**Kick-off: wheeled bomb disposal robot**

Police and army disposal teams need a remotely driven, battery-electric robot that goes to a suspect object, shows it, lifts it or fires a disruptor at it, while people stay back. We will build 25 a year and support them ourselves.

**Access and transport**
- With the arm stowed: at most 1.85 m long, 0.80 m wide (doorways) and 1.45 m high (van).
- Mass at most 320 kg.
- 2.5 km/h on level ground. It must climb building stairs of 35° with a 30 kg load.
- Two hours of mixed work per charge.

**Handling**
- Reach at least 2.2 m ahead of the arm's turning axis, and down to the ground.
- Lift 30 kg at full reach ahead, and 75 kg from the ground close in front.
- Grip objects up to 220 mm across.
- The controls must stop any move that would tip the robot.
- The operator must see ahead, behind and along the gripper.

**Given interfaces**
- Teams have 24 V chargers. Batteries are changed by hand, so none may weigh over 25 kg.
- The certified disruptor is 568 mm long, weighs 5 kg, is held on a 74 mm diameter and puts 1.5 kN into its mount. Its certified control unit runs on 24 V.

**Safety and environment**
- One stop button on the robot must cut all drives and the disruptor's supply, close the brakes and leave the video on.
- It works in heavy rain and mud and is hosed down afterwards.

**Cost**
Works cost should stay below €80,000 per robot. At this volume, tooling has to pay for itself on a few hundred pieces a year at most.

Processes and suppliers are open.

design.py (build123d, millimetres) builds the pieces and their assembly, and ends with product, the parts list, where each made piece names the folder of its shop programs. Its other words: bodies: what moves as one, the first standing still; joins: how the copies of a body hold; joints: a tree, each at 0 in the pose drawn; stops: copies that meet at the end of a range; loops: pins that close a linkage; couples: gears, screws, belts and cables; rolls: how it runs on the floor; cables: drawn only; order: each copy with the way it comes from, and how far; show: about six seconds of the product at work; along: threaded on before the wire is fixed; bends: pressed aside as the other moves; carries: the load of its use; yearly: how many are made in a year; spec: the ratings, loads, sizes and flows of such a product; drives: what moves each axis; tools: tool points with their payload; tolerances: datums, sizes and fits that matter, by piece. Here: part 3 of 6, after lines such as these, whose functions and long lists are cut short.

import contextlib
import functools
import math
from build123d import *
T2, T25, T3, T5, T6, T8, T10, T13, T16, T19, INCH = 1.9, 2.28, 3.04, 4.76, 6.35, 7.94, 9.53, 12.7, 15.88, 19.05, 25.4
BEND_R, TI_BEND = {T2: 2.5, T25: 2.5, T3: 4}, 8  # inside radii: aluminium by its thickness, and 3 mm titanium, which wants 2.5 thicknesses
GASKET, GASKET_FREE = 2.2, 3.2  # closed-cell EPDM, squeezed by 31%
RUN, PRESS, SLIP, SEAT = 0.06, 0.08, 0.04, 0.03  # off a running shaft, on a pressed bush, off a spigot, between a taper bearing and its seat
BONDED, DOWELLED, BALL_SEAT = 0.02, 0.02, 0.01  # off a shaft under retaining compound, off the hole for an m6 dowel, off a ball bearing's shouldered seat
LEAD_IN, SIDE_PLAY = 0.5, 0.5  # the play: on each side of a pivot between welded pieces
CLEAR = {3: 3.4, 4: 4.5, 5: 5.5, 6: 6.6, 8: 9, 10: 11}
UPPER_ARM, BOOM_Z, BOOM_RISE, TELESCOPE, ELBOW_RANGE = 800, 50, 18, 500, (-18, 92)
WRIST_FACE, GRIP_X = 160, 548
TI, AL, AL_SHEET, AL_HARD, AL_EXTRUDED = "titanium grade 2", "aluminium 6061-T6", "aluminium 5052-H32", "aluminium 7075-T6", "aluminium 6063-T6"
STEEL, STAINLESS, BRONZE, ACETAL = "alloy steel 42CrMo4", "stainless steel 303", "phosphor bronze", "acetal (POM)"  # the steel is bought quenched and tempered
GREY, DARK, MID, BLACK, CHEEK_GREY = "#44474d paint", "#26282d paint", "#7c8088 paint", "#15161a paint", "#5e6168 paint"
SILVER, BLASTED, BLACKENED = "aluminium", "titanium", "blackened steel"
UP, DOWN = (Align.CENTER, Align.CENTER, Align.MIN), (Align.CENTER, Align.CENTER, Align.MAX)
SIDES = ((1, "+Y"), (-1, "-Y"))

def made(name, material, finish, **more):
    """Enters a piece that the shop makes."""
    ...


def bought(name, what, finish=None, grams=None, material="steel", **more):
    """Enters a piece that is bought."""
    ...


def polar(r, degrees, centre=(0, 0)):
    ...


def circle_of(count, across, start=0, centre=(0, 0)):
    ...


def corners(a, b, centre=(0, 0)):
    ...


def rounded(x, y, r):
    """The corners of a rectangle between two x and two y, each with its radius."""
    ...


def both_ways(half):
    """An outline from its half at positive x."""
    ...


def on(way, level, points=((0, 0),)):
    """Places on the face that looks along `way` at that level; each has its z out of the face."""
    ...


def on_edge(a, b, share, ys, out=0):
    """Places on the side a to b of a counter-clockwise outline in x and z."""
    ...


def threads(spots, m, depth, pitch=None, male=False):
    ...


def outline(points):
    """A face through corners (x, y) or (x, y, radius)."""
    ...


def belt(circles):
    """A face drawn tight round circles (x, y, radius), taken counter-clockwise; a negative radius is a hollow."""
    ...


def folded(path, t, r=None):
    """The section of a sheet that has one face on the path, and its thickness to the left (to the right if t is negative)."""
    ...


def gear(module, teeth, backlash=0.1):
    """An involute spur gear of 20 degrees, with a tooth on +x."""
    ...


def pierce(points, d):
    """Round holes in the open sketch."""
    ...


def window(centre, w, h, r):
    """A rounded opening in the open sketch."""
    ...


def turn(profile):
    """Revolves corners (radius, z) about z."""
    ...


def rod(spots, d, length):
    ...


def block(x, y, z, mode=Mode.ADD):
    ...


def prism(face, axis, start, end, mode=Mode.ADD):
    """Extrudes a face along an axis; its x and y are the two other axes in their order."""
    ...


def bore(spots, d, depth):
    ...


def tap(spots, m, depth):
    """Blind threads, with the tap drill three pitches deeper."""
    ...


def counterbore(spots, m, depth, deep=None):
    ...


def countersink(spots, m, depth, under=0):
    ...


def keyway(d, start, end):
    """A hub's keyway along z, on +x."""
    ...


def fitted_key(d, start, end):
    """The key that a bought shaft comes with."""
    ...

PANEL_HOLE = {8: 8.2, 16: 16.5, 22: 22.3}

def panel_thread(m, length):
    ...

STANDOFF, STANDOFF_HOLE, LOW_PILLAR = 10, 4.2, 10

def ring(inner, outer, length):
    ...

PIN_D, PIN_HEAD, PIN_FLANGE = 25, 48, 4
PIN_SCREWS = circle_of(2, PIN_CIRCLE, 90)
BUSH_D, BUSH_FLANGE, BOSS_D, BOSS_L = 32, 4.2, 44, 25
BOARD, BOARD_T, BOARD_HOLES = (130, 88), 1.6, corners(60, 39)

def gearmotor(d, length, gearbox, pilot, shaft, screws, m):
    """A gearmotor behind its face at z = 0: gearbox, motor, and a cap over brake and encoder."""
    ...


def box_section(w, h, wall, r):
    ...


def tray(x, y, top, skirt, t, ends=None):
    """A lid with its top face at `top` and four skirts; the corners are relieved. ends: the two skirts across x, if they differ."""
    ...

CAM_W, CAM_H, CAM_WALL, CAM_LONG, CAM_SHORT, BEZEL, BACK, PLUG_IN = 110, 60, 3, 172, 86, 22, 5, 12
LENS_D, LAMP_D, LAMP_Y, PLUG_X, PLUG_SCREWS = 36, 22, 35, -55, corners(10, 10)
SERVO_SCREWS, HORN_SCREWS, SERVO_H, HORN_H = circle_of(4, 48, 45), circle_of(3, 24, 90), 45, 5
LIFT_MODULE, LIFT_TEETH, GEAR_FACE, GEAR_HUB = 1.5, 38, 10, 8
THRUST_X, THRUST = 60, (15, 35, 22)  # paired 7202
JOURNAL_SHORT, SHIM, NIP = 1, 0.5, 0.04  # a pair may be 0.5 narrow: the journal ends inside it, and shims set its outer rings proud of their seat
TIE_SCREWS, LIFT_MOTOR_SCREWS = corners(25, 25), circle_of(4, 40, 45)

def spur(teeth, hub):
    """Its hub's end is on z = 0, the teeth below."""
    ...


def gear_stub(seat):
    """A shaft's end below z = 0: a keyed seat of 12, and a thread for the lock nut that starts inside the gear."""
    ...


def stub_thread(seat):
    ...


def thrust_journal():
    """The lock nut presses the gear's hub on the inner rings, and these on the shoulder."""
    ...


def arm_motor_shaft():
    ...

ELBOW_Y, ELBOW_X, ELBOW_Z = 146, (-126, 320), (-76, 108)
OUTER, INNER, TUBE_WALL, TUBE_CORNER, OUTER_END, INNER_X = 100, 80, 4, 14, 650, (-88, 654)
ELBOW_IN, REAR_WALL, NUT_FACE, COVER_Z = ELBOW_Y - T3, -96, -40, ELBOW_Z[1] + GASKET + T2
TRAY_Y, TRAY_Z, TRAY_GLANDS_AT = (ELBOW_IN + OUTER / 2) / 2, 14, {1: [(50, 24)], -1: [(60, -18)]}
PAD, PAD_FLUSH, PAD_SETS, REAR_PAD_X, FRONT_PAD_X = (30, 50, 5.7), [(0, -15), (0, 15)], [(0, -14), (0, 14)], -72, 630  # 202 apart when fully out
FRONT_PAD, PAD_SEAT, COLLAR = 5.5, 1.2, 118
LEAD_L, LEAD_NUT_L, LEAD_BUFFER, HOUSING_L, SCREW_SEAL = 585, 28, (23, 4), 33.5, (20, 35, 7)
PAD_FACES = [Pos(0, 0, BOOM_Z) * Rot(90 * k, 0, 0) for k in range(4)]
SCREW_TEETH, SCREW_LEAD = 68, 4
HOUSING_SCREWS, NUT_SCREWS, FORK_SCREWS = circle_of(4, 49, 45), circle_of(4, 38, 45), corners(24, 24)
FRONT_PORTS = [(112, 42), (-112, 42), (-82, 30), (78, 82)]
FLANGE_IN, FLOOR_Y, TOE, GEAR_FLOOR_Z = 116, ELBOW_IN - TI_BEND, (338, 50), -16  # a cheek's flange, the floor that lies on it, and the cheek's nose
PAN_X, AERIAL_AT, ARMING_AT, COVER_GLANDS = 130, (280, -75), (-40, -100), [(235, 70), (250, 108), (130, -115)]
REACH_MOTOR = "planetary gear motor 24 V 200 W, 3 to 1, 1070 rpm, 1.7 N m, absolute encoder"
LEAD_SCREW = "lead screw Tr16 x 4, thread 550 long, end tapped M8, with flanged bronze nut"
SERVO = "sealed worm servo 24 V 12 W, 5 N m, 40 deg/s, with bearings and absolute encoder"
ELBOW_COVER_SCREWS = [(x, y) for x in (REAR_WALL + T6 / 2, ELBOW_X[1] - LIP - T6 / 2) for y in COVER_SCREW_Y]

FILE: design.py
@made("Elbow cover", AL_SHEET, GREY)
def make_elbow_cover():
    with BuildPart() as cover:
        tray((ELBOW_X[0] - 3 - T2, ELBOW_X[1] + 2 + T2), ELBOW_Y + BEND_R[T2] + T2, COVER_Z, 16, T2, (COVER_Z - GEAR_FLOOR_Z, 11))
        bore(on("+Z", COVER_Z, ELBOW_COVER_SCREWS + [(PAN_X + x, y) for x, y in SERVO_SCREWS]), CLEAR[4], T2)
        for m, points in ((8, [AERIAL_AT]), (16, COVER_GLANDS), (22, [ARMING_AT])):
            bore(on("+Z", COVER_Z, points), PANEL_HOLE[m], T2)
    return cover.part


@made("Elbow gasket", "foam", "black foam")
def make_elbow_gasket():
    with BuildPart() as gasket:
        with BuildSketch(Plane.XY.offset(COVER_Z - T2)):
            add(outline(rounded((REAR_WALL - 5, ELBOW_X[1] - 0.5), (-ELBOW_Y, ELBOW_Y), 2)))
            add(outline(rounded((REAR_WALL + 13, ELBOW_X[1] - 17), (12 - ELBOW_Y, ELBOW_Y - 12), 6)), mode=Mode.SUBTRACT)
            for land in ELBOW_COVER_SCREWS:
                window(land, T6 + 0.6, 14.6, 0.3)
        extrude(amount=-GASKET_FREE)
    return gasket.part


@bought("Aerial", "stub aerial 2.4 GHz with bulkhead base", "black rubber", 40, "TPU", threads=panel_thread(8, 8))
def make_aerial():
    with BuildPart() as aerial:
        turn([(0, -8), (4, -8), (4, 0), (8, 0), (8, 14), (5.5, 18), (4.5, 95, 3), (0, 95)])
    return aerial.part


@made("Screw housing", AL, SILVER)
def make_screw_housing():
    r, c, seat, seal = (THRUST[1] - BALL_SEAT) / 2, LEAD_IN, THRUST[2] + SHIM, HOUSING_L - SCREW_SEAL[2]
    with BuildPart() as housing:
        turn([(r + c, 0), (31, 0), (31, HOUSING_L), (r + c, HOUSING_L), (r, HOUSING_L - c), (r, seal), (14.5, seal), (14.5, seat), (r, seat), (r, c)])
        tap(on("-Z", 0, HOUSING_SCREWS), 5, 12)
    return housing.part


@bought("Screw seal", "shaft seal, double lip, 20 x 35 x 7", "black rubber", 8, "rubber NBR")
def make_screw_seal():
    (shaft, seat), w = (d / 2 for d in SCREW_SEAL[:2]), SCREW_SEAL[2]
    with BuildPart() as seal:
        turn([(shaft, 2), (shaft + 2, 2), (shaft + 2, 5), (seat - 2, 5), (seat - 2, 0), (seat, 0), (seat, w), (shaft, w)])
    return seal.part


SCREW_HUB = GEAR_HUB + 6


@made("Screw gear", STEEL, BLACKENED)
def make_screw_gear():
    return spur(SCREW_TEETH, SCREW_HUB)


@bought("Lead screw", LEAD_SCREW, "bright steel", 820, threads=stub_thread(SCREW_HUB + GEAR_FACE) + threads(on("+Z", LEAD_L), 8, 16))
def make_lead_screw():
    r, collar = SCREW_SEAL[0] / 2, HOUSING_L + 1.5
    with BuildPart() as screw:
        turn([*thrust_journal(), (r - LEAD_IN, THRUST[2]), (r, THRUST[2] + 1), (r, collar), (8, collar), (8, LEAD_L - LEAD_IN), (8 - LEAD_IN, LEAD_L), (0, LEAD_L)])
        gear_stub(SCREW_HUB + GEAR_FACE)
        tap(on("+Z", LEAD_L), 8, 16)
    return screw.part


@bought("Lead buffer", "polyurethane buffer ring 16 x 23 x 4", "#c8a040 rubber", 1, "TPU")
def make_lead_buffer():
    return ring(16.1, *LEAD_BUFFER)


@bought("Lead stop", "hardened washer DIN 6340, 8.4 x 23 x 4", "blackened steel", 11)
def make_lead_stop():
    """Keeps the nut on the screw. Its M8 bears six times the motor's 2.5 kN, and takes the high-strength threadlocker against the screw's 5 N m."""
    return ring(8.4, *LEAD_BUFFER)


@bought("Stroke magnet", "block magnet 20 x 10 x 4, neodymium, epoxy coated", "black plastic", 6, "neodymium")
def make_stroke_magnet():
    with BuildPart() as magnet:
        Box(20, 10, 4, align=UP)
    return magnet.part


@bought("Lead nut", LEAD_SCREW, "bronze", 190, "bronze")
def make_lead_nut():
    with BuildPart() as nut:
        turn([(8.03, -8), (24, -8), (24, 0), (12.9, 0), (12.9, LEAD_NUT_L), (8.03, LEAD_NUT_L)])
        bore(on("-Z", -8, NUT_SCREWS), CLEAR[5], 8)
    return nut.part


@bought("Telescope gearmotor", REACH_MOTOR, BLACK, 1500, threads=threads(on("+Z", 0, LIFT_MOTOR_SCREWS), 5, 12.5))
def make_telescope_gearmotor():
    return gearmotor(50, 175, 40, 26 - 0.2, 15, LIFT_MOTOR_SCREWS, 5)


@bought("Telescope gearmotor shaft", REACH_MOTOR, "bright steel", 70, threads=stub_thread(GEAR_HUB + GEAR_FACE))
def make_telescope_gearmotor_shaft():
    return arm_motor_shaft()


@made("Inner tube", TI, BLASTED)
def make_inner_tube():
    with BuildPart() as tube:
        with BuildSketch(Plane.YZ.offset(INNER_X[0])):
            with Locations((0, BOOM_Z)):
                box_section(INNER, INNER, TUBE_WALL, TUBE_CORNER)
        extrude(amount=INNER_X[1] - INNER_X[0])
        bore([face * Pos(REAR_PAD_X, 0, 0) * spot for face in PAD_FACES for spot in on("+Z", INNER / 2, PAD_FLUSH)], 4, TUBE_WALL)
    return tube.part


def tube_end(inset, middle, screws, m):
    with BuildPart() as plate:
        with BuildSketch():
            RectangleRounded(INNER - 2 * inset, INNER - 2 * inset, TUBE_CORNER - inset)
            pierce([(0, 0)], middle)
            pierce(screws, m)
        extrude(amount=T8)
    return plate.part


@made("Nut plate", TI, BLASTED)
def make_nut_plate():
    """It lies inside the tube, whose end runs back over the screw's housing."""
    return tube_end(TUBE_WALL + 0.15, 26, NUT_SCREWS, 5)


@made("Fork flange", TI, BLASTED)
def make_fork_flange():
    return tube_end(0, 24, FORK_SCREWS, 8)


@made("Slide pad", ACETAL, "black plastic")
def make_slide_pad():
    """A rear pad, screwed to the inner tube and greased; it leaves 0.3 for what welding does to the outer tube."""
    with BuildPart() as pad:
        Box(*PAD, align=UP)
        fillet(pad.edges().filter_by(Axis.Z), 4)
        countersink(on("+Z", PAD[2], PAD_FLUSH), 4, PAD[2], 1)
    return pad.part


@bought("Front pad", "steel-backed acetal slide plate 30 x 50 x 5.5, with two seats for set screws", "black plastic", 36, "steel and acetal")
def make_front_pad():
    with BuildPart() as pad:
        Box(*PAD[:2], FRONT_PAD, align=UP)
        fillet(pad.edges().filter_by(Axis.Z), 4)
        bore(on("+Z", FRONT_PAD, PAD_SETS), 8.1, PAD_SEAT)
    return pad.part


def servo_case():
    with BuildPart() as case:
        turn([(0, 0), (30, 0), (30, SERVO_H - 2), (28, SERVO_H), (14.05, SERVO_H), (14.05, SERVO_H - 12), (0, SERVO_H - 12)])
        bore(on("-Z", 0, SERVO_SCREWS) + on("+Z", SERVO_H, SERVO_SCREWS), 4, 10)
    return case.part


@bought("Servo", SERVO, BLACK, 340, "aluminium", threads=threads(on("-Z", 0, SERVO_SCREWS) + on("+Z", SERVO_H, SERVO_SCREWS), 4, 10))
def make_servo():
    return servo_case()


@bought("Servo output", SERVO, SILVER, 40, "aluminium", threads=threads(on("+Z", SERVO_H + HORN_H + 2, HORN_SCREWS), 4, 6.5))
def make_servo_output():
    with BuildPart() as horn:
        turn([(0, SERVO_H - 11.9), (14, SERVO_H - 11.9), (14, SERVO_H + 0.3), (16, SERVO_H + 0.3), (16, SERVO_H + HORN_H + 2), (0, SERVO_H + HORN_H + 2)])
        bore(on("+Z", SERVO_H + HORN_H + 2, HORN_SCREWS), 4, 6.5)
    return horn.part


HORN_TOP, TILT_Z = SERVO_H + HORN_H + 2, 82
YOKE_Y = CAM_W / 2 + HORN_TOP - SERVO_H  # the arm's outer face


@made("Camera yoke", AL_SHEET, DARK)
def make_camera_yoke():
    with BuildPart() as yoke:
        prism(folded([(-24, 0), (YOKE_Y, 0), (YOKE_Y, TILT_Z + 31)], T3), "X", -31, 31)
        prism(outline([(-31, -1), (31, -1), (31, TILT_Z + 31, 30), (-31, TILT_Z + 31, 30)]), "Y", -24, YOKE_Y, Mode.INTERSECT)
        bore(on("+Z", T3, HORN_SCREWS), CLEAR[4], T3)
        bore(on("+Y", YOKE_Y, [(0, TILT_Z)]), 34, T3)
        bore(on("+Y", YOKE_Y, [(x, TILT_Z + z) for x, z in SERVO_SCREWS]), CLEAR[4], T3)
    return yoke.part


# ---------------------------------------------------------------- wrist fork: from the wrist's axis, x along the boom
FORK_Y, FORK_BACK, FORK_H = 91, INNER_X[1] + T8 - UPPER_ARM, 50
FORK_EDGE_SCREWS, FORK_DOWELS = ([(FORK_BACK + T16 / 2, z) for z in zs] for zs in ((-22, 0, 22), (-40, 40)))  # the dowels carry the wrist's torque
EAR, EAR_W, EAR_SCREWS = [(-100, 120, 6), (-48, 120, 4), (-27, 178, 4), (-42, 202, 6), (-100, 202, 6)], 28, [(-91, 129), (-50, 192)]
EAR_ROOM, EAR_GLANDS = [(-88, 140, 8), (-52, 140, 6), (-40, 174, 6), (-60, 188, 8), (-88, 188, 8)], (176, 152)
SIGHT_SCREWS, SIGHT_WAY, JUNCTION_X, JUNCTION_Z = [(-79, 195), (-79, 129)], (-67, 144), (-70, -56), (146, 182)
COIL_BLOCK = Pos(297 - JUNCTION_X[1], FRONT_PORTS[0][0], TRAY_Z + T3 - JUNCTION_Z[0])  # the left coil's junction block in the elbow box
PITCH_OUT_SCREWS, PITCH_FLANGE_SCREWS, PITCH_REAR_SCREWS, PITCH_IN_SCREWS = circle_of(12, 76, 15), circle_of(12, 132, 15), circle_of(4, 98, 45), circle_of(4, 45)

def ear_socket(y):
    return on_edge(EAR[1], EAR[2], 0.66, [y])


def ear_glands(s):
    return on("-X", EAR[0][0], [(s * 12, z) for z in EAR_GLANDS])


@made("Fork back", AL, DARK)
def make_fork_back():
    with BuildPart() as back:
        block((FORK_BACK, FORK_BACK + T16), (-FORK_Y, FORK_Y), (-FORK_H, FORK_H))
        counterbore(on("+X", FORK_BACK + T16, FORK_SCREWS), 8, T16)
        for s, way in SIDES:
            tap(on(way, s * FORK_Y, FORK_EDGE_SCREWS), 8, 18)
        bore(on("+Y", FORK_Y, FORK_DOWELS), 8 - DOWELLED, 13)
    return back.part


def fork_plate(drive):
    with BuildPart() as plate:
        with BuildSketch(Plane.XZ):
            add(outline([(FORK_BACK, -FORK_H, 4), (58, -FORK_H - 10, 56), (58, 40, 40), (-42, 95, 20), *EAR[1:], (-100, 105, 20), (FORK_BACK, FORK_H, 8)]))
            pierce(FORK_EDGE_SCREWS, CLEAR[8])
            pierce(EAR_SCREWS, 5)
            window((-80, 12), 48, 76, 14)
            if drive:
                pierce(PITCH_OUT_SCREWS, CLEAR[6])
                pierce(FORK_DOWELS, 8)
            else:
                pierce([(0, 0)], PIN_D)
                pierce(PIN_SCREWS, 5)
        extrude(amount=T10 / 2, both=True)
    return plate.part


@made("Drive fork plate", AL, GREY)
def make_drive_fork_plate():
    return fork_plate(True)


@made("Pivot fork plate", AL, GREY)
def make_pivot_fork_plate():
    return fork_plate(False)


def ear(s):
    out = "+Y" if s > 0 else "-Y"
    with BuildPart() as part:
        prism(outline(EAR), "Y", *sorted((0, s * EAR_W)))
        prism(outline(EAR_ROOM), "Y", *sorted((0, s * (EAR_W - 4))), Mode.SUBTRACT)
        counterbore(on(out, s * EAR_W, EAR_SCREWS), 5, EAR_W)
        bore(ear_socket(s * 12), 16, 14)
        bore(ear_glands(s), 16, 14)
        if s > 0:
            tap(on(out, EAR_W, SIGHT_SCREWS), 5, 10)
            bore(on(out, EAR_W, [SIGHT_WAY]), 6, 4)
    return part.part


@made("Left ear", AL, GREY)
def make_left_ear():
    return ear(1)


@made("Right ear", AL, GREY)
def make_right_ear():
    return ear(-1)


@bought("Junction block", "terminal block, 12 ways, 250 V 16 A, with an adhesive foot", "#8d9094 plastic", 22, "brass and PA66")
def make_junction_block():
    with BuildPart() as junction:
        block(JUNCTION_X, (-8, 8), JUNCTION_Z)
    return junction.part


SIGHT_X, SIGHT_W, SIGHT_Z, SIGHT_SEAT, SIGHT_EYES = (-72, -44), 72, (112, 122, 149), 5, [(18, 135), (57, 135)]  # z: the step below, the bar's foot and its top
SIGHT_KNOB, SIGHT_KNOB_L = (SIGHT_X[1] - 9, SIGHT_EYES[0][0]), 16
HOOD_PEAK, HOOD_BEND, HOOD_RISE, HOOD_SCREWS = -31, -68, 62, [(x, 37.5) for x in (-50, -59)]
HOOD_BACK = [(SIGHT_SEAT + 0.5, 8), (SIGHT_SEAT + 0.5, 84, 2), (21, 82, 12), (35, 69, 10), (64, 66, 10), (64, 8)]  # across, and up its slope


@made("Side sight", AL, "#8f9291 paint")
def make_side_sight():
    """A slim bar for two eyes, on a thin foot."""
    (back, front), (step, low, top), (x, z) = SIGHT_X, SIGHT_Z, SIGHT_SCREWS[0]
    bar = [(0, step), (38, step, 5), (46, low, 9), (SIGHT_W, low, 12), (SIGHT_W, top), (0, top)]
    with BuildPart() as sight:
        prism(outline(bar), "X", back, front)
        prism(outline([(x - 7, low, 6), (front, low), (front, top), (x + 7, z + 7, 6), (x - 7, z + 7, 6)]), "Y", 0, SIGHT_SEAT)
        bore(on("+X", front, SIGHT_EYES), LAMP_D, 23)
        bore(on("+Y", SIGHT_SEAT, SIGHT_SCREWS), CLEAR[5], SIGHT_SEAT)
        bore(on("-Y", 0, [SIGHT_WAY]), 6, SIGHT_EYES[1][0] + 3)
        bore(on("-Z", step, [SIGHT_KNOB]), 5, SIGHT_EYES[0][1] - step)
        tap(on("+Z", top, HOOD_SCREWS), 3, 7)
    return sight.part


@made("Sight hood", AL_SHEET, "#c9cbce paint")
def make_sight_hood():
    """Its peak shades the eyes, and its back rises past the ear's top."""
    top, (near, _), long = SIGHT_Z[2], HOOD_BACK[0], HOOD_BACK[1][1]
    slope = Plane((HOOD_BEND, 0, top), x_dir=(0, 1, 0), z_dir=(math.sin(math.radians(HOOD_RISE)), 0, math.cos(math.radians(HOOD_RISE))))
    with BuildPart() as hood:
        prism(folded([(HOOD_PEAK, top), (HOOD_BEND, top), polar(long, 180 - HOOD_RISE, (HOOD_BEND, top))], -T2), "Y", near, SIGHT_W + 1)
        with BuildSketch(slope):
            add(outline(rounded((near, SIGHT_W + 1), (HOOD_BACK[0][1], long), 0)))
            add(outline(HOOD_BACK), mode=Mode.SUBTRACT)
        extrude(amount=T2, mode=Mode.SUBTRACT)
        bore(on("+Z", top + T2, HOOD_SCREWS), CLEAR[3], T2)
    return hood.part


@bought("Sight knob", "knurled thumb screw M5 x 16 with a nylon tip, head 18", "black plastic", 6, "steel and PA6", threads=threads(on("+Z", 0), 5, SIGHT_KNOB_L, male=True))
def make_sight_knob():
    """Clamps the camera's barrel, once its picture is turned level."""
    with BuildPart() as knob:
        turn([(0, -SIGHT_KNOB_L), (0.5, -SIGHT_KNOB_L), (2.5, 1 - SIGHT_KNOB_L), (2.5, 0), (5, 0), (5, 4), (9, 5), (9, 13), (7, 15), (0, 15)])
    return knob.part


# ---------------------------------------------------------------- wrist: x runs to the gripper
WRIST_Y, WRIST_H, WRIST_X = 88, 70, WRIST_FACE - T10
WRIST = [(WRIST_X, -WRIST_H), (WRIST_X, WRIST_H), (120, 108), (-30, 108), (-82, 45), (-82, -42), (-42, -82), (55, -82)]
DRIVE_CHEEK_Y, PIVOT_CHEEK_Y, PITCH_SEAT, PIVOT_WALL, WRIST_BUSH_L = 60, -66, 66, 6, 10
FACE_SCREWS = corners(77, 57)
COVER_SEATS = {"top": [(2, 0.13), (2, 0.87), (3, 0.2), (3, 0.85)], "low": [(4, 0.25), (4, 0.85), (6, 0.85), (7, 0.7)]}  # side of the outline, share along it
REBATE, COVER_LAP, GUARD_SCREW_Y, BELLY_SCREW_Y = 6, 2, 77, (-26, 26)  # the covers' seals lie in rebates; they end beyond the wrist plate
NOTCH_Y, LIP_SCREWS = REBATE - PIVOT_CHEEK_Y, [(WRIST_X + T10 / 2, y) for y in BELLY_SCREW_Y]
TIE_X, TIE_Z, SEAM_Z = WRIST[4][0] + GASKET, (42 - INCH, 42), 33  # the covers meet on a bar at the back
TIE_END, SEAM_SCREWS, TIE_GRIP = (TIE_X + T13 / 2, SEAM_Z), [(y, 24) for y in BELLY_SCREW_Y], 15
SIDE_GUARD_SCREWS = [(104, 44), (136, 44)]
POSTS, WRIST_GLANDS = (-54, -28, 28, 54), on_edge(WRIST[3], WRIST[4], 0.35, (16, -44), T2)
PITCH_MOTOR_Y, PITCH_MOTOR_SCREWS, PITCH_BODY_Y, PITCH_INPUT_Y = 2, circle_of(4, 48, 45), PITCH_SEAT - 32.5, PITCH_SEAT - 39.5
ROLL_FLANGE_SCREWS, ROLL_OUT_SCREWS, ROLL_IN_SCREWS, BEZEL_SCREWS = circle_of(6, 85), circle_of(8, 46, 22.5), circle_of(4, 28, 45), circle_of(3, 120, 30)
ROLL_INPUT_X, ROLL_OUT_X, ROLL_BODY, ROLL_OUT_D = WRIST_FACE - 32.5, WRIST_FACE + 19, 74, 62
ROLL_TEETH, ROLL_PINION_TEETH, ROLL_MOTOR_WAY, ROLL_MOTOR_L = 70, 35, 255, 140  # module 1; the motor runs back under the pitch motor
ROLL_MOTOR_AT, ROLL_MOTOR_SCREWS, SLIP_SCREWS = polar((ROLL_TEETH + ROLL_PINION_TEETH) / 2, ROLL_MOTOR_WAY), circle_of(4, 28), circle_of(2, 30, 135)
ROLL_LEGS, ROLL_LEG_SCREWS = ([polar(r, a) for a in (50, 160, 310)] for r in (46, 49))
ROLL_PLATE_X, ROLL_BACK, ROLL_PINION_L, ROLL_SET_SCREW = WRIST_X - 40, WRIST_X - 44, 16, (0, -12)
WRIST_BOARD = Pos(44, -3, WRIST[2][1]) * Rot(180, 0, 0)
HEAD_X, HEAD_LOW, HEAD_LENS, HEAD_LAMPS = (10, 55), WRIST[2][1] + T2, 157, [(-49, 166), (49, 166)]
HEAD_FEET, HEAD_SCREWS, HEAD_GLAND = [(32, -50), (32, 50)], [(-62, 143), (62, 143)], (-14, 162)
HEAD_END, HEAD_BELLY, HEAD_TOP, SIDE_POST, BREATHER_AT = -108, 135, 192, (112, 20), (96, 0)
POST_BLOCK = Pos(140, PIVOT_WALL - WRIST_Y + 8, -102)  # the posts' junction block
TOOL_Y, TOOL_Z, RAIL_Y, TOOL_D = -179, 15, (-135, -110), 74
RAIL_SCREWS, RAIL_DOWELS, STOP_PLATE_SCREWS = [(138, z) for z in (-34, 0, 34)], [(120, -18), (120, 18)], [(-122.5, 30), (-122.5, 56)]
CLAMP_X, CLAMP_L, CLAMP_H, CLAMP_SCREWS, CRADLE_SCREWS = 195, 95, 47, corners(32, 44), [(56.5, -13), (56.5, -35)]
PITCH_GEAR = "strain wave reducer, hollow unit 32, high torque, 160 to 1, 281 N m lasting, bore 36"
PITCH_MOTOR = "flat planetary gear motor 24 V 90 W, 8 to 1, 400 rpm, 1.8 N m, spring brake, absolute encoder"
ROLL_GEAR = "strain wave reducer, hollow unit 20, 100 to 1, 40 N m, bore 21"
ROLL_MOTOR = "planetary gear motor 24 V 80 W, 3.7 to 1, 2000 rpm, 0.33 N m, spring brake, absolute encoder, 36 x 140"
SLIP_RING = "capsule slip ring 22 mm, 2 ways of 10 A and 4 of 2 A, with lead tube"


def cover_seats(which, ys, out=0):
    return [spot for k, share in COVER_SEATS[which] for spot in on_edge(WRIST[k], WRIST[(k + 1) % len(WRIST)], share, ys, out)]


def panel_spots(ys, out=T2):
    return on_edge(WRIST[1], WRIST[2], 0.47, ys, out)


def wrist_inset(by, r):
    """The cheeks' outline, drawn in everywhere but at the wrist plate."""
    sides = [on_edge(a, b, 0, [0], -by)[0] for a, b in zip(WRIST[1:], [*WRIST[2:], WRIST[0]])]
    lines = [(n.X, n.Z, n.dot(side.position)) for side in sides for n in [side.z_axis.direction]]
    meets = [((c * e - b * f) / (a * e - b * d), (a * f - c * d) / (a * e - b * d)) for (a, b, c), (d, e, f) in zip([(1, 0, WRIST_X), *lines], [*lines, (1, 0, WRIST_X)])]
    return outline([meets[0], *[(*p, r) for p in meets[1:-1]], meets[-1]])


def wrist_cheek(s, inner):
    """Its face on the wrist plate is bedded in sealant."""
    out = "+Y" if s > 0 else "-Y"
    prism(wrist_inset(0, 3), "Y", *sorted((inner + s * REBATE, s * WRIST_Y)))
    prism(wrist_inset(GASKET, 1), "Y", *sorted((inner, inner + s * REBATE)))
    tap(on("+X", WRIST_X, [p for p in FACE_SCREWS if p[0] * s > 0]), 8, 14)
    tap(cover_seats("top", [s * 78]) + cover_seats("low", [s * 78]), 4, 8)
    tap(panel_spots([s * GUARD_SCREW_Y], 0), 4, 10)
    counterbore(on(out, s * WRIST_Y, [TIE_END]), 4, WRIST_Y - s * inner, WRIST_Y - s * inner - TIE_GRIP)


@made("Cheek seal", "foam", "black foam")
def make_cheek_seal():
    """Lies in a cheek's rebate, under both covers."""
    with BuildPart() as seal:
        with BuildSketch(Plane.XZ):
            add(wrist_inset(GASKET - GASKET_FREE, 1 + GASKET_FREE))
            add(wrist_inset(GASKET, 1), mode=Mode.SUBTRACT)
        extrude(amount=REBATE / 2, both=True)
    return seal.part


@made("Plate seal", "foam", "black foam")
def make_plate_seal():
    """One in each notch of the wrist plate, under a cover's lip."""
    with BuildPart() as seal:
        with BuildSketch(Plane.XY.offset(WRIST_H - GASKET)):
            add(outline(rounded((WRIST_X, WRIST_FACE), (-NOTCH_Y, NOTCH_Y), 0)))
            pierce(LIP_SCREWS, CLEAR[4])
        extrude(amount=GASKET_FREE)
    return seal.part


@made("Wrist tie", AL, SILVER)
def make_wrist_tie():
    """Joins the cheeks at the back, and backs the covers' seam."""
    with BuildPart() as tie:
        block((TIE_X, TIE_X + T13), (PIVOT_CHEEK_Y, DRIVE_CHEEK_Y), TIE_Z)
        tap(on("+Y", DRIVE_CHEEK_Y, [TIE_END]) + on("-Y", PIVOT_CHEEK_Y, [TIE_END]), 4, 12)
        tap(on("-X", TIE_X, SEAM_SCREWS), 4, 8)
    return tie.part


@made("Seam seal", "foam", "black foam")
def make_seam_seal():
    with BuildPart() as seal:
        with BuildSketch(Plane.YZ.offset(TIE_X)):
            add(outline(rounded((PIVOT_CHEEK_Y, DRIVE_CHEEK_Y), TIE_Z, 0)))
            pierce(SEAM_SCREWS, CLEAR[4])
        extrude(amount=-GASKET_FREE)
    return seal.part


@made("Side guard", AL, SILVER)
def make_side_guard():
    """Shields the side post."""
    (start, z), (end, _) = SIDE_GUARD_SCREWS
    with BuildPart() as guard:
        with BuildSketch(Plane.XZ.offset(-WRIST_Y)):
            add(outline(rounded((start - 7, end + 7), (z - 7, z + 7), 4)))
            pierce(SIDE_GUARD_SCREWS, CLEAR[4])
        extrude(amount=-T6)
    return guard.part


@made("Drive cheek", AL, DARK)
def make_drive_cheek():
    with BuildPart() as part:
        wrist_cheek(1, DRIVE_CHEEK_Y)
        bore(on("+Y", WRIST_Y), 149, WRIST_Y - PITCH_SEAT)
        bore(on("+Y", WRIST_Y), 115, WRIST_Y - DRIVE_CHEEK_Y)
        bore(on("+Y", PITCH_SEAT, PITCH_FLANGE_SCREWS), 5, PITCH_SEAT - DRIVE_CHEEK_Y)
        prism(outline([(84, -52, 9), (128, -48, 9), (128, 62, 9), (106, 90, 9), (60, 90, 9), (84, 30, 20)]), "Y", DRIVE_CHEEK_Y, WRIST_Y - 5, Mode.SUBTRACT)
        bore(on("+Y", WRIST_Y, [SIDE_POST]), PANEL_HOLE[8], 5)
        tap(on("+Y", WRIST_Y, SIDE_GUARD_SCREWS), 4, 7)
    return part.part


@made("Pivot cheek", AL, DARK)
def make_pivot_cheek():
    with BuildPart() as part:
        wrist_cheek(-1, PIVOT_CHEEK_Y)
        prism(outline([(104, -56, 10), (104, 90, 10), (-22, 90, 10), (-66, 38, 10), (-66, -34, 10), (-34, -66, 10), (52, -66, 10)]), "Y", PIVOT_WALL - WRIST_Y, PIVOT_CHEEK_Y, Mode.SUBTRACT)
        rod(on("+Y", -WRIST_Y), 52, WRIST_BUSH_L)
        bore(on("-Y", -WRIST_Y), BUSH_D, WRIST_BUSH_L)
        tap(on("-Y", -WRIST_Y, RAIL_SCREWS), 8, 15)
        bore(on("-Y", -WRIST_Y, RAIL_DOWELS), 8 - DOWELLED, 13)
    return part.part


@bought("Wrist bush", "sintered bronze bush 25 x 32 x 10", "bronze", 21, "sintered bronze")
def make_wrist_bush():
    return ring(PIN_D, BUSH_D + PRESS / 2, WRIST_BUSH_L)


@made("Wrist plate", AL, GREY)
def make_wrist_plate():
    with BuildPart() as plate:
        with BuildSketch(Plane.YZ.offset(WRIST_X)):
            RectangleRounded(2 * WRIST_Y, 2 * WRIST_H, 4)
            pierce([(0, 0)], ROLL_BODY)
            pierce(ROLL_FLANGE_SCREWS + ROLL_LEG_SCREWS, 4)
            pierce(BEZEL_SCREWS, CLEAR[4])
            with Locations((0, WRIST_H), (0, -WRIST_H)):
                Rectangle(2 * NOTCH_Y, 2 * GASKET, mode=Mode.SUBTRACT)
        extrude(amount=T10)
        tap(on("-Z", GASKET - WRIST_H, LIP_SCREWS), 4, 8)
        countersink(on("+X", WRIST_FACE, FACE_SCREWS), 8, T10)
    return plate.part


@made("Terminal cover", AL_SHEET, DARK)
def make_terminal_cover():
    top = WRIST[2][1] + T2
    with BuildPart() as cover:
        prism(folded([(WRIST_FACE + COVER_LAP, WRIST_H), *WRIST[1:5], (WRIST[4][0], SEAM_Z + 0.2)], -T2), "Y", -WRIST_Y, WRIST_Y)
        bore(cover_seats("top", [-78, 78], T2) + panel_spots([-GUARD_SCREW_Y, GUARD_SCREW_Y]), CLEAR[4], T2)
        bore(panel_spots([*POSTS, 0]) + on("+Z", top, [BREATHER_AT]), PANEL_HOLE[8], T2)
        bore(on("+Z", top, HEAD_FEET), CLEAR[5], T2)
        bore([WRIST_BOARD * spot for spot in on("-Z", -T2, BOARD_HOLES)], STANDOFF_HOLE, T2)
        bore(WRIST_GLANDS, PANEL_HOLE[16], T2)
    return cover.part


@made("Post guard", AL, GREY)
def make_post_guard():
    with BuildPart() as guard:
        with BuildSketch():
            RectangleRounded(164, 39, 5)
            window((0, 0), 144, 27, 6)
            pierce(both_ways([(GUARD_SCREW_Y, 0)]), CLEAR[4])
        extrude(amount=T6)
    return guard.part


@bought("Breather", "breather plug M8 x 0.75, IP67", "nickel", 5, "brass", threads=panel_thread(8, 5.5))
def make_breather():
    with BuildPart() as plug:
        turn([(0, -5.5), (4, -5.5), (4, 0), (6.5, 0), (6.5, 5), (4, 8), (0, 8)])
    return plug.part


BELLY_END_SCREWS = on("-Z", -WRIST_H - T2, LIP_SCREWS) + on("-X", WRIST[4][0] - T2, SEAM_SCREWS)


@made("Wrist belly", AL_SHEET, DARK)
def make_wrist_belly():
    with BuildPart() as cover:
        prism(folded([(WRIST[4][0], SEAM_Z - 0.2), *WRIST[5:], WRIST[0], (WRIST_FACE + COVER_LAP, -WRIST_H)], -T2), "Y", -WRIST_Y, WRIST_Y)
        bore(cover_seats("low", [-78, 78], T2) + BELLY_END_SCREWS, CLEAR[4], T2)
    return cover.part


def binding_post():
    with BuildPart() as post:
        turn([(0, -12), (2, -12), (2, -9), (4, -9), (4, 0), (8, 0), (8, 4), (5, 4), (5, 7), (7.5, 7), (6.5, 20), (2, 20), (2, 12), (0, 12)])
    return post.part


@bought("Red post", "binding post 4 mm, insulated, red", "red plastic", 9, "brass and PA6", threads=panel_thread(8, 9))
def make_red_post():
    return binding_post()


@bought("Black post", "binding post 4 mm, insulated, black", "black plastic", 9, "brass and PA6", threads=panel_thread(8, 9))
def make_black_post():
    return binding_post()


@bought("Armed lamp", "pilot lamp 8 mm, 12 V 20 mA, sealed", "chrome", 6, "brass", threads=panel_thread(8, 9))
def make_armed_lamp():
    with BuildPart() as lamp:
        turn([(0, -9), (4, -9), (4, 0), (7, 0), (6, 4), (3.5, 4), (2.5, 7), (0, 8)])
    return lamp.part


def reducer_housing(body, flange, thick, depth, top, output, shaft, screws, m):
    """A strain wave unit, seated on z = 0."""
    turn([(shaft / 2 + 0.05, -depth), (body / 2 - SLIP / 2, -depth), (body / 2 - SLIP / 2, 0), (flange / 2, 0), (flange / 2, thick), (body / 2, thick), (body / 2, top - 2),
          (output / 2 + 0.05, top - 2), (output / 2 + 0.05, 2), (shaft / 2 + 0.05, 2)])
    bore(on("+Z", thick, screws), CLEAR[m], thick)


def reducer_output(top, output, shaft, screws, m):
    with BuildPart() as disc:
        turn([(shaft / 2 + 0.05, 2.1), (output / 2, 2.1), (output / 2, top), (shaft / 2 + 0.05, top)])
        bore(on("+Z", top, screws), m, 2.5 * m)
    return disc.part


def reducer_input(depth, top, hollow, shaft, end, screws, m):
    with BuildPart() as tube:
        turn([(hollow / 2, -depth - 7), (end / 2, -depth - 7), (end / 2, -depth - 0.1), (shaft / 2, -depth - 0.1), (shaft / 2, top - 1), (hollow / 2, top - 1)])
        bore(on("-Z", -depth - 7, screws), m, 6.5)
    return tube.part


@bought("Pitch reducer", PITCH_GEAR, "grey steel", 3060, "alloy steel", threads=threads(on("-Z", -32.5, PITCH_REAR_SCREWS), 5, 12))
def make_pitch_reducer():
    with BuildPart() as unit:
        reducer_housing(115, 147, 11, 32.5, 25, 97, 44, PITCH_FLANGE_SCREWS, 5)
        bore(on("-Z", -32.5, PITCH_REAR_SCREWS), 5, 12)
    return unit.part


@bought("Pitch reducer output", PITCH_GEAR, "bright steel", 900, "bearing steel", threads=threads(on("+Z", 25, PITCH_OUT_SCREWS), 6, 15))
def make_pitch_reducer_output():
    return reducer_output(25, 97, 44, PITCH_OUT_SCREWS, 6)


@bought("Pitch reducer input", PITCH_GEAR, "bright steel", 400, "alloy steel", threads=threads(on("-Z", -39.5, PITCH_IN_SCREWS), 4, 6.5))
def make_pitch_reducer_input():
    return reducer_input(32.5, 25, 36, 44, 54, PITCH_IN_SCREWS, 4)


@made("Pitch motor cup", AL, SILVER)
def make_pitch_motor_cup():
    """z is the wrist's y."""
    with BuildPart() as cup:
        turn([(13, PITCH_MOTOR_Y), (36, PITCH_MOTOR_Y), (36, PITCH_BODY_Y - 6), (56, PITCH_BODY_Y - 6), (56, PITCH_BODY_Y), (32, PITCH_BODY_Y), (32, PITCH_MOTOR_Y + 5), (13, PITCH_MOTOR_Y + 5)])
        bore(on("+Z", PITCH_BODY_Y, PITCH_REAR_SCREWS), CLEAR[5], 6)
        bore(on("+Z", PITCH_MOTOR_Y + 5, PITCH_MOTOR_SCREWS), CLEAR[4], 5)
    return cup.part


@made("Pitch coupling", STAINLESS, "stainless steel")
def make_pitch_coupling():
    with BuildPart() as coupling:
        turn([(5, -18), (12, -18), (12, -5), (27, -5), (27, 0), (18 - SLIP / 2, 0), (18 - SLIP / 2, 2.5), (17.5, 3), (5, 3)])
        keyway(10, -18, 3)
        bore(on("-Z", -5, PITCH_IN_SCREWS), CLEAR[4], 5)
    return coupling.part


@bought("Pitch gearmotor", PITCH_MOTOR, BLACK, 900, threads=threads(on("+Z", 0, PITCH_MOTOR_SCREWS), 4, 10))
def make_pitch_gearmotor():
    return gearmotor(62, 76, 26, 26 - SLIP, 12, PITCH_MOTOR_SCREWS, 4)


@bought("Pitch gearmotor shaft", PITCH_MOTOR, "bright steel", 30)
def make_pitch_gearmotor_shaft():
    with BuildPart() as shaft:
        turn([(0, -19.9), (6, -19.9), (6, 5), (4.99, 5), (4.99, 23.5), (4.5, 24), (0, 24)])
        fitted_key(10, 8, 22)
    return shaft.part


@bought("Roll reducer", ROLL_GEAR, "grey steel", 950, "alloy steel")
def make_roll_reducer():
    with BuildPart() as unit:
        reducer_housing(ROLL_BODY, 95, 8, 25.5, 19, ROLL_OUT_D, 26, ROLL_FLANGE_SCREWS, 4)
    return unit.part


@bought("Roll reducer output", ROLL_GEAR, "bright steel", 280, "bearing steel", threads=threads(on("+Z", 19, ROLL_OUT_SCREWS), 4, 10))
def make_roll_reducer_output():
    return reducer_output(19, ROLL_OUT_D, 26, ROLL_OUT_SCREWS, 4)


@bought("Roll reducer input", ROLL_GEAR, "bright steel", 120, "alloy steel", threads=threads(on("-Z", -32.5, ROLL_IN_SCREWS), 3, 6.5))
def make_roll_reducer_input():
    return reducer_input(25.5, 19, 21, 26, 34, ROLL_IN_SCREWS, 3)


@made("Roll gear", STEEL, BLACKENED)
def make_roll_gear():
    with BuildPart() as wheel:
        prism(gear(1, ROLL_TEETH), "Z", -8, 0)
        turn([(0, 0), (10.5 - SLIP / 2, 0), (10.5 - SLIP / 2, 2.5), (10, 3), (0, 3)])  # enters the reducer's hollow input
        Hole(8)
        bore(on("+Z", 0, ROLL_IN_SCREWS), CLEAR[3], 8)
    return wheel.part


@made("Roll pinion", STEEL, BLACKENED)
def make_roll_pinion():
    with BuildPart() as wheel:
        prism(gear(1, ROLL_PINION_TEETH), "Z", -8, 0)
        turn([(0, -ROLL_PINION_L), (9.5, -ROLL_PINION_L), (10, 0.5 - ROLL_PINION_L), (10, -8, 1), (12, -8), (12, -7), (0, -7)])
        Hole(4)
        bore(on("+X", 10, [ROLL_SET_SCREW]), 4, 7)
    return wheel.part


@bought("Roll gearmotor", ROLL_MOTOR, BLACK, 660, threads=threads(on("+Z", 0, ROLL_MOTOR_SCREWS), 3, 7.5))
def make_roll_gearmotor():
    """Gearbox 28, brushed motor 71, brake and encoder 41."""
    return gearmotor(36, ROLL_MOTOR_L, 28, 20 - SLIP, 10, ROLL_MOTOR_SCREWS, 3)


@bought("Roll gearmotor shaft", ROLL_MOTOR, "bright steel", 20)
def make_roll_gearmotor_shaft():
    end = ROLL_INPUT_X - ROLL_BACK
    with BuildPart() as shaft:
        turn([(0, -19.9), (5, -19.9), (5, end - ROLL_PINION_L), (3.99, end - ROLL_PINION_L), (3.99, end - 0.5), (3.5, end), (0, end)])
        block((3.5, 5), (-4, 4), (end - ROLL_PINION_L + 1, end), Mode.SUBTRACT)
    return shaft.part


@made("Roll motor plate", AL, SILVER)
def make_roll_motor_plate():
    """Its three legs centre it on the reducer's body."""
    with BuildPart() as plate:
        rod(on("+X", ROLL_PLATE_X, ROLL_LEGS), 22, WRIST_X - ROLL_PLATE_X)
        bore(on("+X", WRIST_X), ROLL_BODY + 0.02, WRIST_X - ROLL_PLATE_X)
        prism(belt([(*ROLL_LEGS[0], 12), (*ROLL_LEGS[1], 12), (*ROLL_MOTOR_AT, 20), (*ROLL_LEGS[2], 12)]), "X", ROLL_BACK, ROLL_PLATE_X)
        for points, d in (([(0, 0)], 14), ([ROLL_MOTOR_AT], 20), ([(ROLL_MOTOR_AT[0] + y, ROLL_MOTOR_AT[1] + z) for y, z in ROLL_MOTOR_SCREWS], CLEAR[3]), (SLIP_SCREWS, 3)):
            bore(on("-X", ROLL_BACK, points), d, ROLL_PLATE_X - ROLL_BACK)
        bore(on("+X", WRIST_X, ROLL_LEG_SCREWS), CLEAR[4], WRIST_X - ROLL_BACK)
    return plate.part


@bought("Rotor sleeve", "rubber sleeve 12 x 16 x 8", "black rubber", 1, "rubber NBR")
def make_rotor_sleeve():
    """Turns the slip ring's rotor, and lets it find its own centre."""
    return ring(11.8, 16.2, 8)


@bought("Slip ring", SLIP_RING, "black plastic", 30, "PA6")
def make_slip_ring():
    with BuildPart() as case:
        turn([(0, -36), (11, -36), (11, -2.5), (19, -2.5), (19, 0), (6.05, 0), (6.05, -25), (0, -25)])
        bore(on("+Z", 0, SLIP_SCREWS), CLEAR[3], 2.5)
    return case.part


@bought("Slip ring rotor", SLIP_RING, "brass", 30, "brass")
def make_slip_ring_rotor():
    with BuildPart() as rotor:
        Cylinder(6, 24.9, align=DOWN)
        rod(on("+Z", 0), 12, ROLL_OUT_X + 8 - ROLL_BACK)
        bore(on("+Z", ROLL_OUT_X + 8 - ROLL_BACK), 8, 95)
    return rotor.part


@made("Roll bezel", AL, "polished aluminium")
def make_roll_bezel():
    with BuildPart() as bezel:
        turn([(54, 0), (66, 0), (66, 14), (62, 18), (55, 18), (54, 17)])
        tap(on("-Z", 0, BEZEL_SCREWS), 4, 8)
    return bezel.part


@made("Head face", AL, MID)
def make_head_face():
    back, front = HEAD_X
    with BuildPart() as face:
        prism(outline([(28, HEAD_LOW + 11, 8), (38, HEAD_LOW, 8), (62, HEAD_LOW, 10), (76, 150, 20), (76, 184, 12), (0, 199, 200),
                       (-76, 184, 12), (-76, 150, 20), (-62, HEAD_LOW, 10), (-38, HEAD_LOW, 8), (-28, HEAD_LOW + 11, 8)]), "X", back, front)
        chamfer(face.faces().sort_by(Axis.X)[-1].edges(), 3)
        prism(outline(rounded((-55, 55), (138, 186), 9)), "X", back, front - 18, Mode.SUBTRACT)
        bore(on("+X", front, [(0, HEAD_LENS)]), LENS_D, 18)
        bore(on("+X", front, HEAD_LAMPS), LAMP_D, 19)
        counterbore(on("+X", front, HEAD_SCREWS), 4, front - back)
        tap(on("-Z", HEAD_LOW, HEAD_FEET), 5, 10)
    return face.part


@made("Head back", AL, MID)
def make_head_back():
    plan = [(HEAD_X[0], 70), (-2, 70, 6), (-22, 41, 20), (HEAD_END, 39, 6)]
    with BuildPart() as back:
        prism(outline([*plan, *[(p[0], -p[1], *p[2:]) for p in plan[::-1]]]), "Z", HEAD_BELLY, HEAD_TOP)
        prism(outline(rounded((HEAD_END + 10, -2), (-35, 35), 9)), "Z", HEAD_BELLY, HEAD_TOP - 4, Mode.SUBTRACT)
        prism(outline(rounded((-33, 33), (138, 180), 9)), "X", -12, HEAD_X[0], Mode.SUBTRACT)
        prism(outline(rounded((-98, -14), (-20, 20), 5)), "Z", HEAD_TOP - 1, HEAD_TOP, Mode.SUBTRACT)
        tap(on("+X", HEAD_X[0], HEAD_SCREWS), 4, 11)
        bore(on("-X", HEAD_END, [HEAD_GLAND]), 16, 10)
    return back.part


@made("Head floor", AL_SHEET, MID)
def make_head_floor():
    with BuildPart() as floor:
        prism(outline(rounded((HEAD_END + 3, 4), (-39, 39), 6)), "Z", HEAD_BELLY - T2, HEAD_BELLY)
    return floor.part


@made("Tool rail", AL, "#c4c7cb paint")
def make_tool_rail():
    with BuildPart() as rail:
        prism(outline([(-45, 18), (20, 18, 20), (100, -40, 20), (160, -105, 6), (CLAMP_X, -105, 6), (CLAMP_X, 72, 6), (-45, 72)]), "Y", *RAIL_Y)
        prism(outline([(110, -48, 6), (150, -48, 6), (150, 48, 6), (110, 48, 6)]), "Y", RAIL_Y[1], -WRIST_Y)
        prism(outline([(20, 36, 9), (95, -8, 9), (95, 58, 9), (20, 58, 9)]), "Y", *RAIL_Y, Mode.SUBTRACT)
        for pocket in ([(-24, 27, 8), (24, 27, 20), (100, -29, 8), (100, 63, 8), (-24, 63, 8)], [(126, -56, 8), (164, -97, 8), (187, -97, 8), (187, -56, 8)]):
            prism(outline(pocket), "Y", RAIL_Y[0] + 5, RAIL_Y[1], Mode.SUBTRACT)
        counterbore(on("-Y", RAIL_Y[0], RAIL_SCREWS), 8, -WRIST_Y - RAIL_Y[0], 20)
        bore(on("+Y", -WRIST_Y, RAIL_DOWELS), 8, 11)
        tap(on("+X", CLAMP_X, [(TOOL_Y + y, TOOL_Z + z) for y, z in CRADLE_SCREWS]), 8, 18)
        tap(on("-X", -45, STOP_PLATE_SCREWS), 6, 14)
        bore(on("+Z", 72, [(x, sum(RAIL_Y) / 2) for x in (75, 115, 155)]), 13, 4)
    return rail.part


@made("Clamp cradle", AL, BLACK)
def make_clamp_cradle():
    """The tool's axis is x."""
    with BuildPart() as cradle:
        prism(outline([(-54, -0.5), (-54, -24, 8), (-30, -CLAMP_H, 8), (67, -CLAMP_H, 3), (67, -0.5)]), "X", -CLAMP_L / 2, CLAMP_L / 2)
        bore(on("+X", CLAMP_L / 2), TOOL_D, CLAMP_L)
        counterbore(on("+X", CLAMP_L / 2, CRADLE_SCREWS), 8, CLAMP_L, 40)
        tap(on("+Z", -0.5, CLAMP_SCREWS), 6, 14)
    return cradle.part


@made("Clamp cap", AL, "#e4e6e8 paint")
def make_clamp_cap():
    with BuildPart() as cap:
        prism(outline(both_ways([(62, 0.5), (62, 38, 3), (32, 38, 8), (20, CLAMP_H, 20)])), "X", -CLAMP_L / 2, CLAMP_L / 2)
        bore(on("+X", CLAMP_L / 2), TOOL_D, CLAMP_L)
        counterbore(on("+Z", 38, CLAMP_SCREWS), 6, 38)
        bore(on("+Z", CLAMP_H), 6, CLAMP_H)
    return cap.part


@bought("Clamp knob", "knurled thumb screw M6 x 12, head 18", "stainless steel", 22, "stainless steel", threads=threads(on("+Z", 0), 6, 12, male=True))
def make_clamp_knob():
    with BuildPart() as knob:
        turn([(0, -12), (2.4, -12), (3, -11.4), (3, 0), (6, 0), (6, 8), (9, 9), (9, 14), (8, 15), (0, 15)])
    return knob.part


@made("Recoil plate", AL, GREY)
def make_recoil_plate():
    """A guard behind the breech. The recoil goes from the disruptor's collar into the clamp."""
    with BuildPart() as plate:
        with BuildSketch(Plane.YZ.offset(-45 - T6)):
            add(outline([(-222, -28, 10), (-150, -28, 10), (-134, 18, 4), (RAIL_Y[1], 18, 3), (RAIL_Y[1], 68, 3), (-134, 68, 10), (-222, 100, 3)]))
            pierce(STOP_PLATE_SCREWS, CLEAR[6])
        extrude(amount=T6)
    return plate.part


DISRUPTOR = "disruptor with its own recoil buffer, 1.5 kN at the clamp, certified unit, 568 long, clamp diameter 74"
COLLAR_X = CLAMP_X + CLAMP_L


@bought("Disruptor", DISRUPTOR, "#e4e6e8 paint", 4600, "stainless steel")
def make_disruptor():
    with BuildPart() as body:
        turn([(0, -43), (TOOL_D / 2, -43, 12), (TOOL_D / 2, -22), (35.5, -22), (35.5, -19), (TOOL_D / 2, -19), (TOOL_D / 2, COLLAR_X), (30, COLLAR_X), (30, 332), (28.5, 332), (28.5, 335), (31, 335),
              (31, 412), (29.5, 412), (29.5, 416), (31, 416), (31, 425), (26, 440), (26, 455), (19, 525), (14, 525), (14, 480), (0, 480)])
    return body.part


@bought("Disruptor collar", DISRUPTOR, BLACK, 400, "aluminium")
def make_disruptor_collar():
    with BuildPart() as collar:
        turn([(30, COLLAR_X), (47, COLLAR_X), (47, 300), (44, 304), (30, 304)])
        heads = circle_of(8, 75, 22.5)
        bore(on("+Z", 304, heads), 6.5, 6)
        rod(on("+Z", 298, heads), 5.5, 5.5)
    return collar.part


# ---------------------------------------------------------------- gripper: x runs out from the wrist, the jaws open along z
PALM_Y, FLANGE_X, JAW_MOTOR_L = 22, ROLL_OUT_X + 8, 135
JAW_BLOCK = [FLANGE_X + 2 + JAW_MOTOR_L + x for x in (0, 33)]
PALM_SCREWS = [(FLANGE_X + 11, z) for z in (-39, 39)] + [(JAW_BLOCK[0] + x, z) for x in (9, 24) for z in (-26, 26)]
LINK, LINK_SHUT, LINK_SWING, TAIL_SHUT, JAW_TRAVEL = 110, -12, 80, -130, 40
INNER_PIVOT, LINK_OFFSET, CROSS_Z = (390, 36), (-14, 22), 12
OUTER_PIVOT = (INNER_PIVOT[0] + LINK_OFFSET[0], INNER_PIVOT[1] + LINK_OFFSET[1])
KNUCKLE = polar(LINK, LINK_SHUT, INNER_PIVOT)
CROSS_X = INNER_PIVOT[0] + (INNER_PIVOT[1] - CROSS_Z) / math.tan(math.radians(-TAIL_SHUT))
INNER_LINK_Y, OUTER_LINK_Y, PALM_MID = PALM_Y - 0.4 - T8 / 2, PALM_Y + T6 + 0.4 + T5 / 2, PALM_Y + T6 / 2
JAW_PAD_X, JAW_PAD_SCREWS, JAW_GAP, FACING, FACING_BEND, NOTCH = (48, 96), [(56, 2), (88, -3)], 0.2, 2, 3, (15, 30)  # the notch: half its width, its slope
JAW_LOW, JAW_MIDDLE = JAW_GAP + FACING - KNUCKLE[1], sum(JAW_PAD_X) / 2
JAW_FACE = [(JAW_PAD_X[0], JAW_LOW), (JAW_MIDDLE - NOTCH[0], JAW_LOW), (JAW_MIDDLE, JAW_LOW + NOTCH[0] * math.tan(math.radians(NOTCH[1]))), (JAW_MIDDLE + NOTCH[0], JAW_LOW), (JAW_PAD_X[1], JAW_LOW)]
JAW_MOTOR_SCREWS, JAW_PIN, FLANGE_LIP = circle_of(4, 36, 45), (0, 8.5), 1.5
JAW_MOTOR = "planetary gear motor 24 V 110 W, 49 to 1, 115 rpm, 7.2 N m, absolute encoder, 43 x 135"
JAW_BEARING = "axial ball bearing 12 x 26 x 9, 10.4 kN"


@made("Gripper flange", AL, DARK)
def make_gripper_flange():
    with BuildPart() as flange:
        rod(on("-X", FLANGE_X), 104, FLANGE_X - ROLL_OUT_X + FLANGE_LIP)
        bore(on("+X", ROLL_OUT_X), ROLL_OUT_D + SLIP, FLANGE_LIP)
        for s in (1, -1):
            prism(outline([(-PALM_Y, 32 * s, 2), (PALM_Y, 32 * s, 2), (PALM_Y, 46 * s, 2), (-PALM_Y, 46 * s, 2)]), "X", FLANGE_X, FLANGE_X + 20)
        bore(on("+X", FLANGE_X), 16, 8)
        counterbore(on("+X", FLANGE_X, ROLL_OUT_SCREWS), 4, 8)
        for s, way in SIDES:
            tap(on(way, s * PALM_Y, PALM_SCREWS[:2]), 5, 10)
    return flange.part


@made("Palm plate", AL_HARD, "#cfcbc2 paint")
def make_palm_plate():
    half = [(FLANGE_X, 50, 3), (250, 44, 40), (OUTER_PIVOT[0] - 28, 44, 15), (OUTER_PIVOT[0] + 2, 76, 10), (INNER_PIVOT[0] + 14, 38, 10)]
    with BuildPart() as palm:
        with BuildSketch(Plane.XZ):
            add(outline([*half, *[(x, -z, r) for x, z, r in half[::-1]]]))
            pierce([(x, s * z) for x, z in (INNER_PIVOT, OUTER_PIVOT) for s in (1, -1)], 8.1)
            pierce([(236, 0), (290, 0)], 36)
            pierce(PALM_SCREWS, CLEAR[5])
        extrude(amount=T6 / 2, both=True)
    return palm.part


@made("Jaw block", AL, DARK)
def make_jaw_block():
    back, front = JAW_BLOCK
    with BuildPart() as part:
        prism(outline([(-PALM_Y, -32, 2), (PALM_Y, -32, 2), (PALM_Y, 32, 2), (-PALM_Y, 32, 2)]), "X", back, front)
        bore(on("-X", back), 26.2, front - back - 6)
        bore(on("+X", front), 13, 6)
        counterbore(on("+X", front, JAW_MOTOR_SCREWS), 4, front - back)
        for s, way in SIDES:
            tap(on(way, s * PALM_Y, PALM_SCREWS[2:]), 5, 9)
    return part.part


@bought("Jaw gearmotor", JAW_MOTOR, BLACK, 880, threads=threads(on("+Z", 0, JAW_MOTOR_SCREWS), 4, 10))
def make_jaw_gearmotor():
    """Gearbox 48, brushed motor 71, encoder 16."""
    return gearmotor(43, JAW_MOTOR_L, 48, 26.1, 10, JAW_MOTOR_SCREWS, 4)


@bought("Jaw gearmotor shaft", JAW_MOTOR, "bright steel", 20)
def make_jaw_gearmotor_shaft():
    with BuildPart() as shaft:
        turn([(0, -19.9), (5, -19.9), (5, 3), (4 - SLIP / 2, 3), (4 - SLIP / 2, 13), (0, 13)])
        bore(on("+X", 5, [JAW_PIN]), 3, 10)
    return shaft.part


JAW_SCREW, JAW_THREAD, JAW_SLOT = (3.2, 18, 96), 64, (3.2, 8)  # from the motor's face: start, collar, end; the slot: wide, deep

@made("Jaw screw", STAINLESS, "stainless steel", threads=threads(on("+Z", JAW_SCREW[2]), 12, JAW_THREAD, male=True))
def make_jaw_screw():
    """It slides on the motor's shaft and cross pin, so that the grip goes into the thrust bearing alone."""
    (start, collar, end), (wide, deep) = JAW_SCREW, JAW_SLOT
    with BuildPart() as screw:
        turn([(0, start), (10, start), (10, collar), (6, collar), (6, end - 1.2), (4.8, end), (0, end)])
        bore(on("-Z", start), 8, 11)
        block((-10, 10), (-wide / 2, wide / 2), (start, start + deep), Mode.SUBTRACT)
        tap(on("+Z", end), 6, 12)
    return screw.part


@bought("Jaw thrust washer", "bronze thrust washer 10 x 20 x 1", "bronze", 2, "bronze")
def make_jaw_thrust_washer():
    return ring(10.2, 20, 1)


@bought("Stop washer", "heavy washer DIN 7349, 6.4 x 17 x 3, stainless", "stainless steel", 5, "stainless steel")
def make_stop_washer():
    return ring(6.4, 17, 3)


@bought("Spring pin", "slotted spring pin ISO 8752 3 x 20, heavy duty, 6.32 kN", "blackened steel", 0.662, "spring steel", flexible=True)
def make_spring_pin():
    d, length, wall, taper, slot = 3, 20, 0.6, 0.6, 0.36
    with BuildPart() as pin:
        with Locations((0, 0, -length / 2)):
            Cylinder(d / 2, length)
            chamfer(pin.edges().filter_by(GeomType.CIRCLE), taper, wall / 2)
            Cylinder(d / 2 - wall, length, mode=Mode.SUBTRACT)
        with Locations((0, -d / 2, -length / 2)):
            Box(slot, d, length, mode=Mode.SUBTRACT)
    return pin.part


@bought("Jaw thrust race", JAW_BEARING, "ground steel", 9, "bearing steel 100Cr6")
def make_jaw_thrust_race():
    return ring(13, 26, 3)


@bought("Jaw thrust balls", JAW_BEARING, "ground steel", 13, "bearing steel 100Cr6")
def make_jaw_thrust_balls():
    return ring(12, 25.6, 5.95)


@made("Crosshead", BRONZE, "bronze", threads=threads(on("+X", 10), 12, 20))
def make_crosshead():
    y = INNER_LINK_Y - T8 / 2 - 0.3
    with BuildPart() as head:
        prism(outline([(-10, -19, 4), (10, -19, 4), (10, 19, 4), (-10, 19, 4)]), "Y", -y, y)
        bore(on("+Y", y, [(0, -CROSS_Z), (0, CROSS_Z)]), 6 - DOWELLED, 2 * y)
        bore(on("+X", 10), 12, 20)
    return head.part


@made("Inner link", "wear steel 450 HB", "#cfcbc2 paint")
def make_inner_link():
    tail = Rot(0, 0, TAIL_SHUT - LINK_SHUT)
    with BuildPart() as link:
        with BuildSketch(Plane.XZ):
            add(belt([(0, 0, 11), (LINK, 0, 8.5)]))
            add(tail * outline([(0, -10), (33, -8.5, 2), (33, 8.5, 2), (0, 10)]))
            add(tail * belt([(23, 0, 3.1), (40, 0, 3.1)]), mode=Mode.SUBTRACT)
            pierce([(0, 0), (LINK, 0)], 8 - DOWELLED)
        extrude(amount=T8 / 2, both=True)
    return link.part


@made("Outer link", AL_HARD, "#cfcbc2 paint")
def make_outer_link():
    with BuildPart() as link:
        with BuildSketch(Plane.XZ):
            add(belt([(0, 0, 9), (LINK, 0, 9)]))
            pierce([(0, 0), (LINK, 0)], 8 - DOWELLED)
        extrude(amount=T5 / 2, both=True)
    return link.part


@made("Finger plate", AL_HARD, "#cfcbc2 paint")
def make_finger_plate():
    face = [(50, JAW_LOW + 0.3, 2), *[(x, z + 0.3, 3) for x, z in JAW_FACE[1:4]], (JAW_PAD_X[1], JAW_LOW + 0.3, 2)]
    with BuildPart() as finger:
        with BuildSketch(Plane.XZ):
            add(outline([(-32, 33, 9), (-8, -10, 8), (44, -8, 6), *face, (JAW_PAD_X[1], 2, 6), (44, 38, 25)]))
            pierce([(0, 0), LINK_OFFSET], 8.1)
            pierce([(27, 14)], 26)
            pierce(JAW_PAD_SCREWS, CLEAR[4])
        extrude(amount=T6 / 2, both=True)
    return finger.part


@made("Jaw pad", AL_HARD, MID)
def make_jaw_pad():
    (start, end), radii = JAW_PAD_X, (0, FACING_BEND, FACING_BEND + FACING, FACING_BEND, 0)
    with BuildPart() as pad:
        prism(outline([*[(*p, r) for p, r in zip(JAW_FACE, radii)], (end, 1, 4), (JAW_MIDDLE, 10, 10), (start, 10, 2)]), "Y", -PALM_Y, PALM_Y)
        for s, way in SIDES:
            tap(on(way, s * PALM_Y, JAW_PAD_SCREWS), 4, 9)
    return pad.part


@made("Jaw facing", "rubber NBR", "black rubber")
def make_jaw_facing():
    """With 650 N on each jaw it holds 900 N by friction, and the notch holds a pipe by its shape."""
    with BuildPart() as facing:
        prism(folded(JAW_FACE, -FACING, FACING_BEND), "Y", -PALM_Y, PALM_Y)
    return facing.part


# ---------------------------------------------------------------- the bench: every copy's place, body and step
PLACES, BODIES, JOINS, JOINTS, LOOPS, COUPLES, DRIVES, BENDS, STOPS, ORDER = {}, {"hull": []}, [], [], [], [], [], [], [], []
STEPS = [ORDER]


def at(way, level, point=(0, 0)):
    return on(way, level, [point])[0]


def pitched(degrees):
    """Turns x up toward z."""
    return Rot(0, -degrees, 0)


def join(how, first, *others):
    JOINS.extend([first, other, how] for other in others)
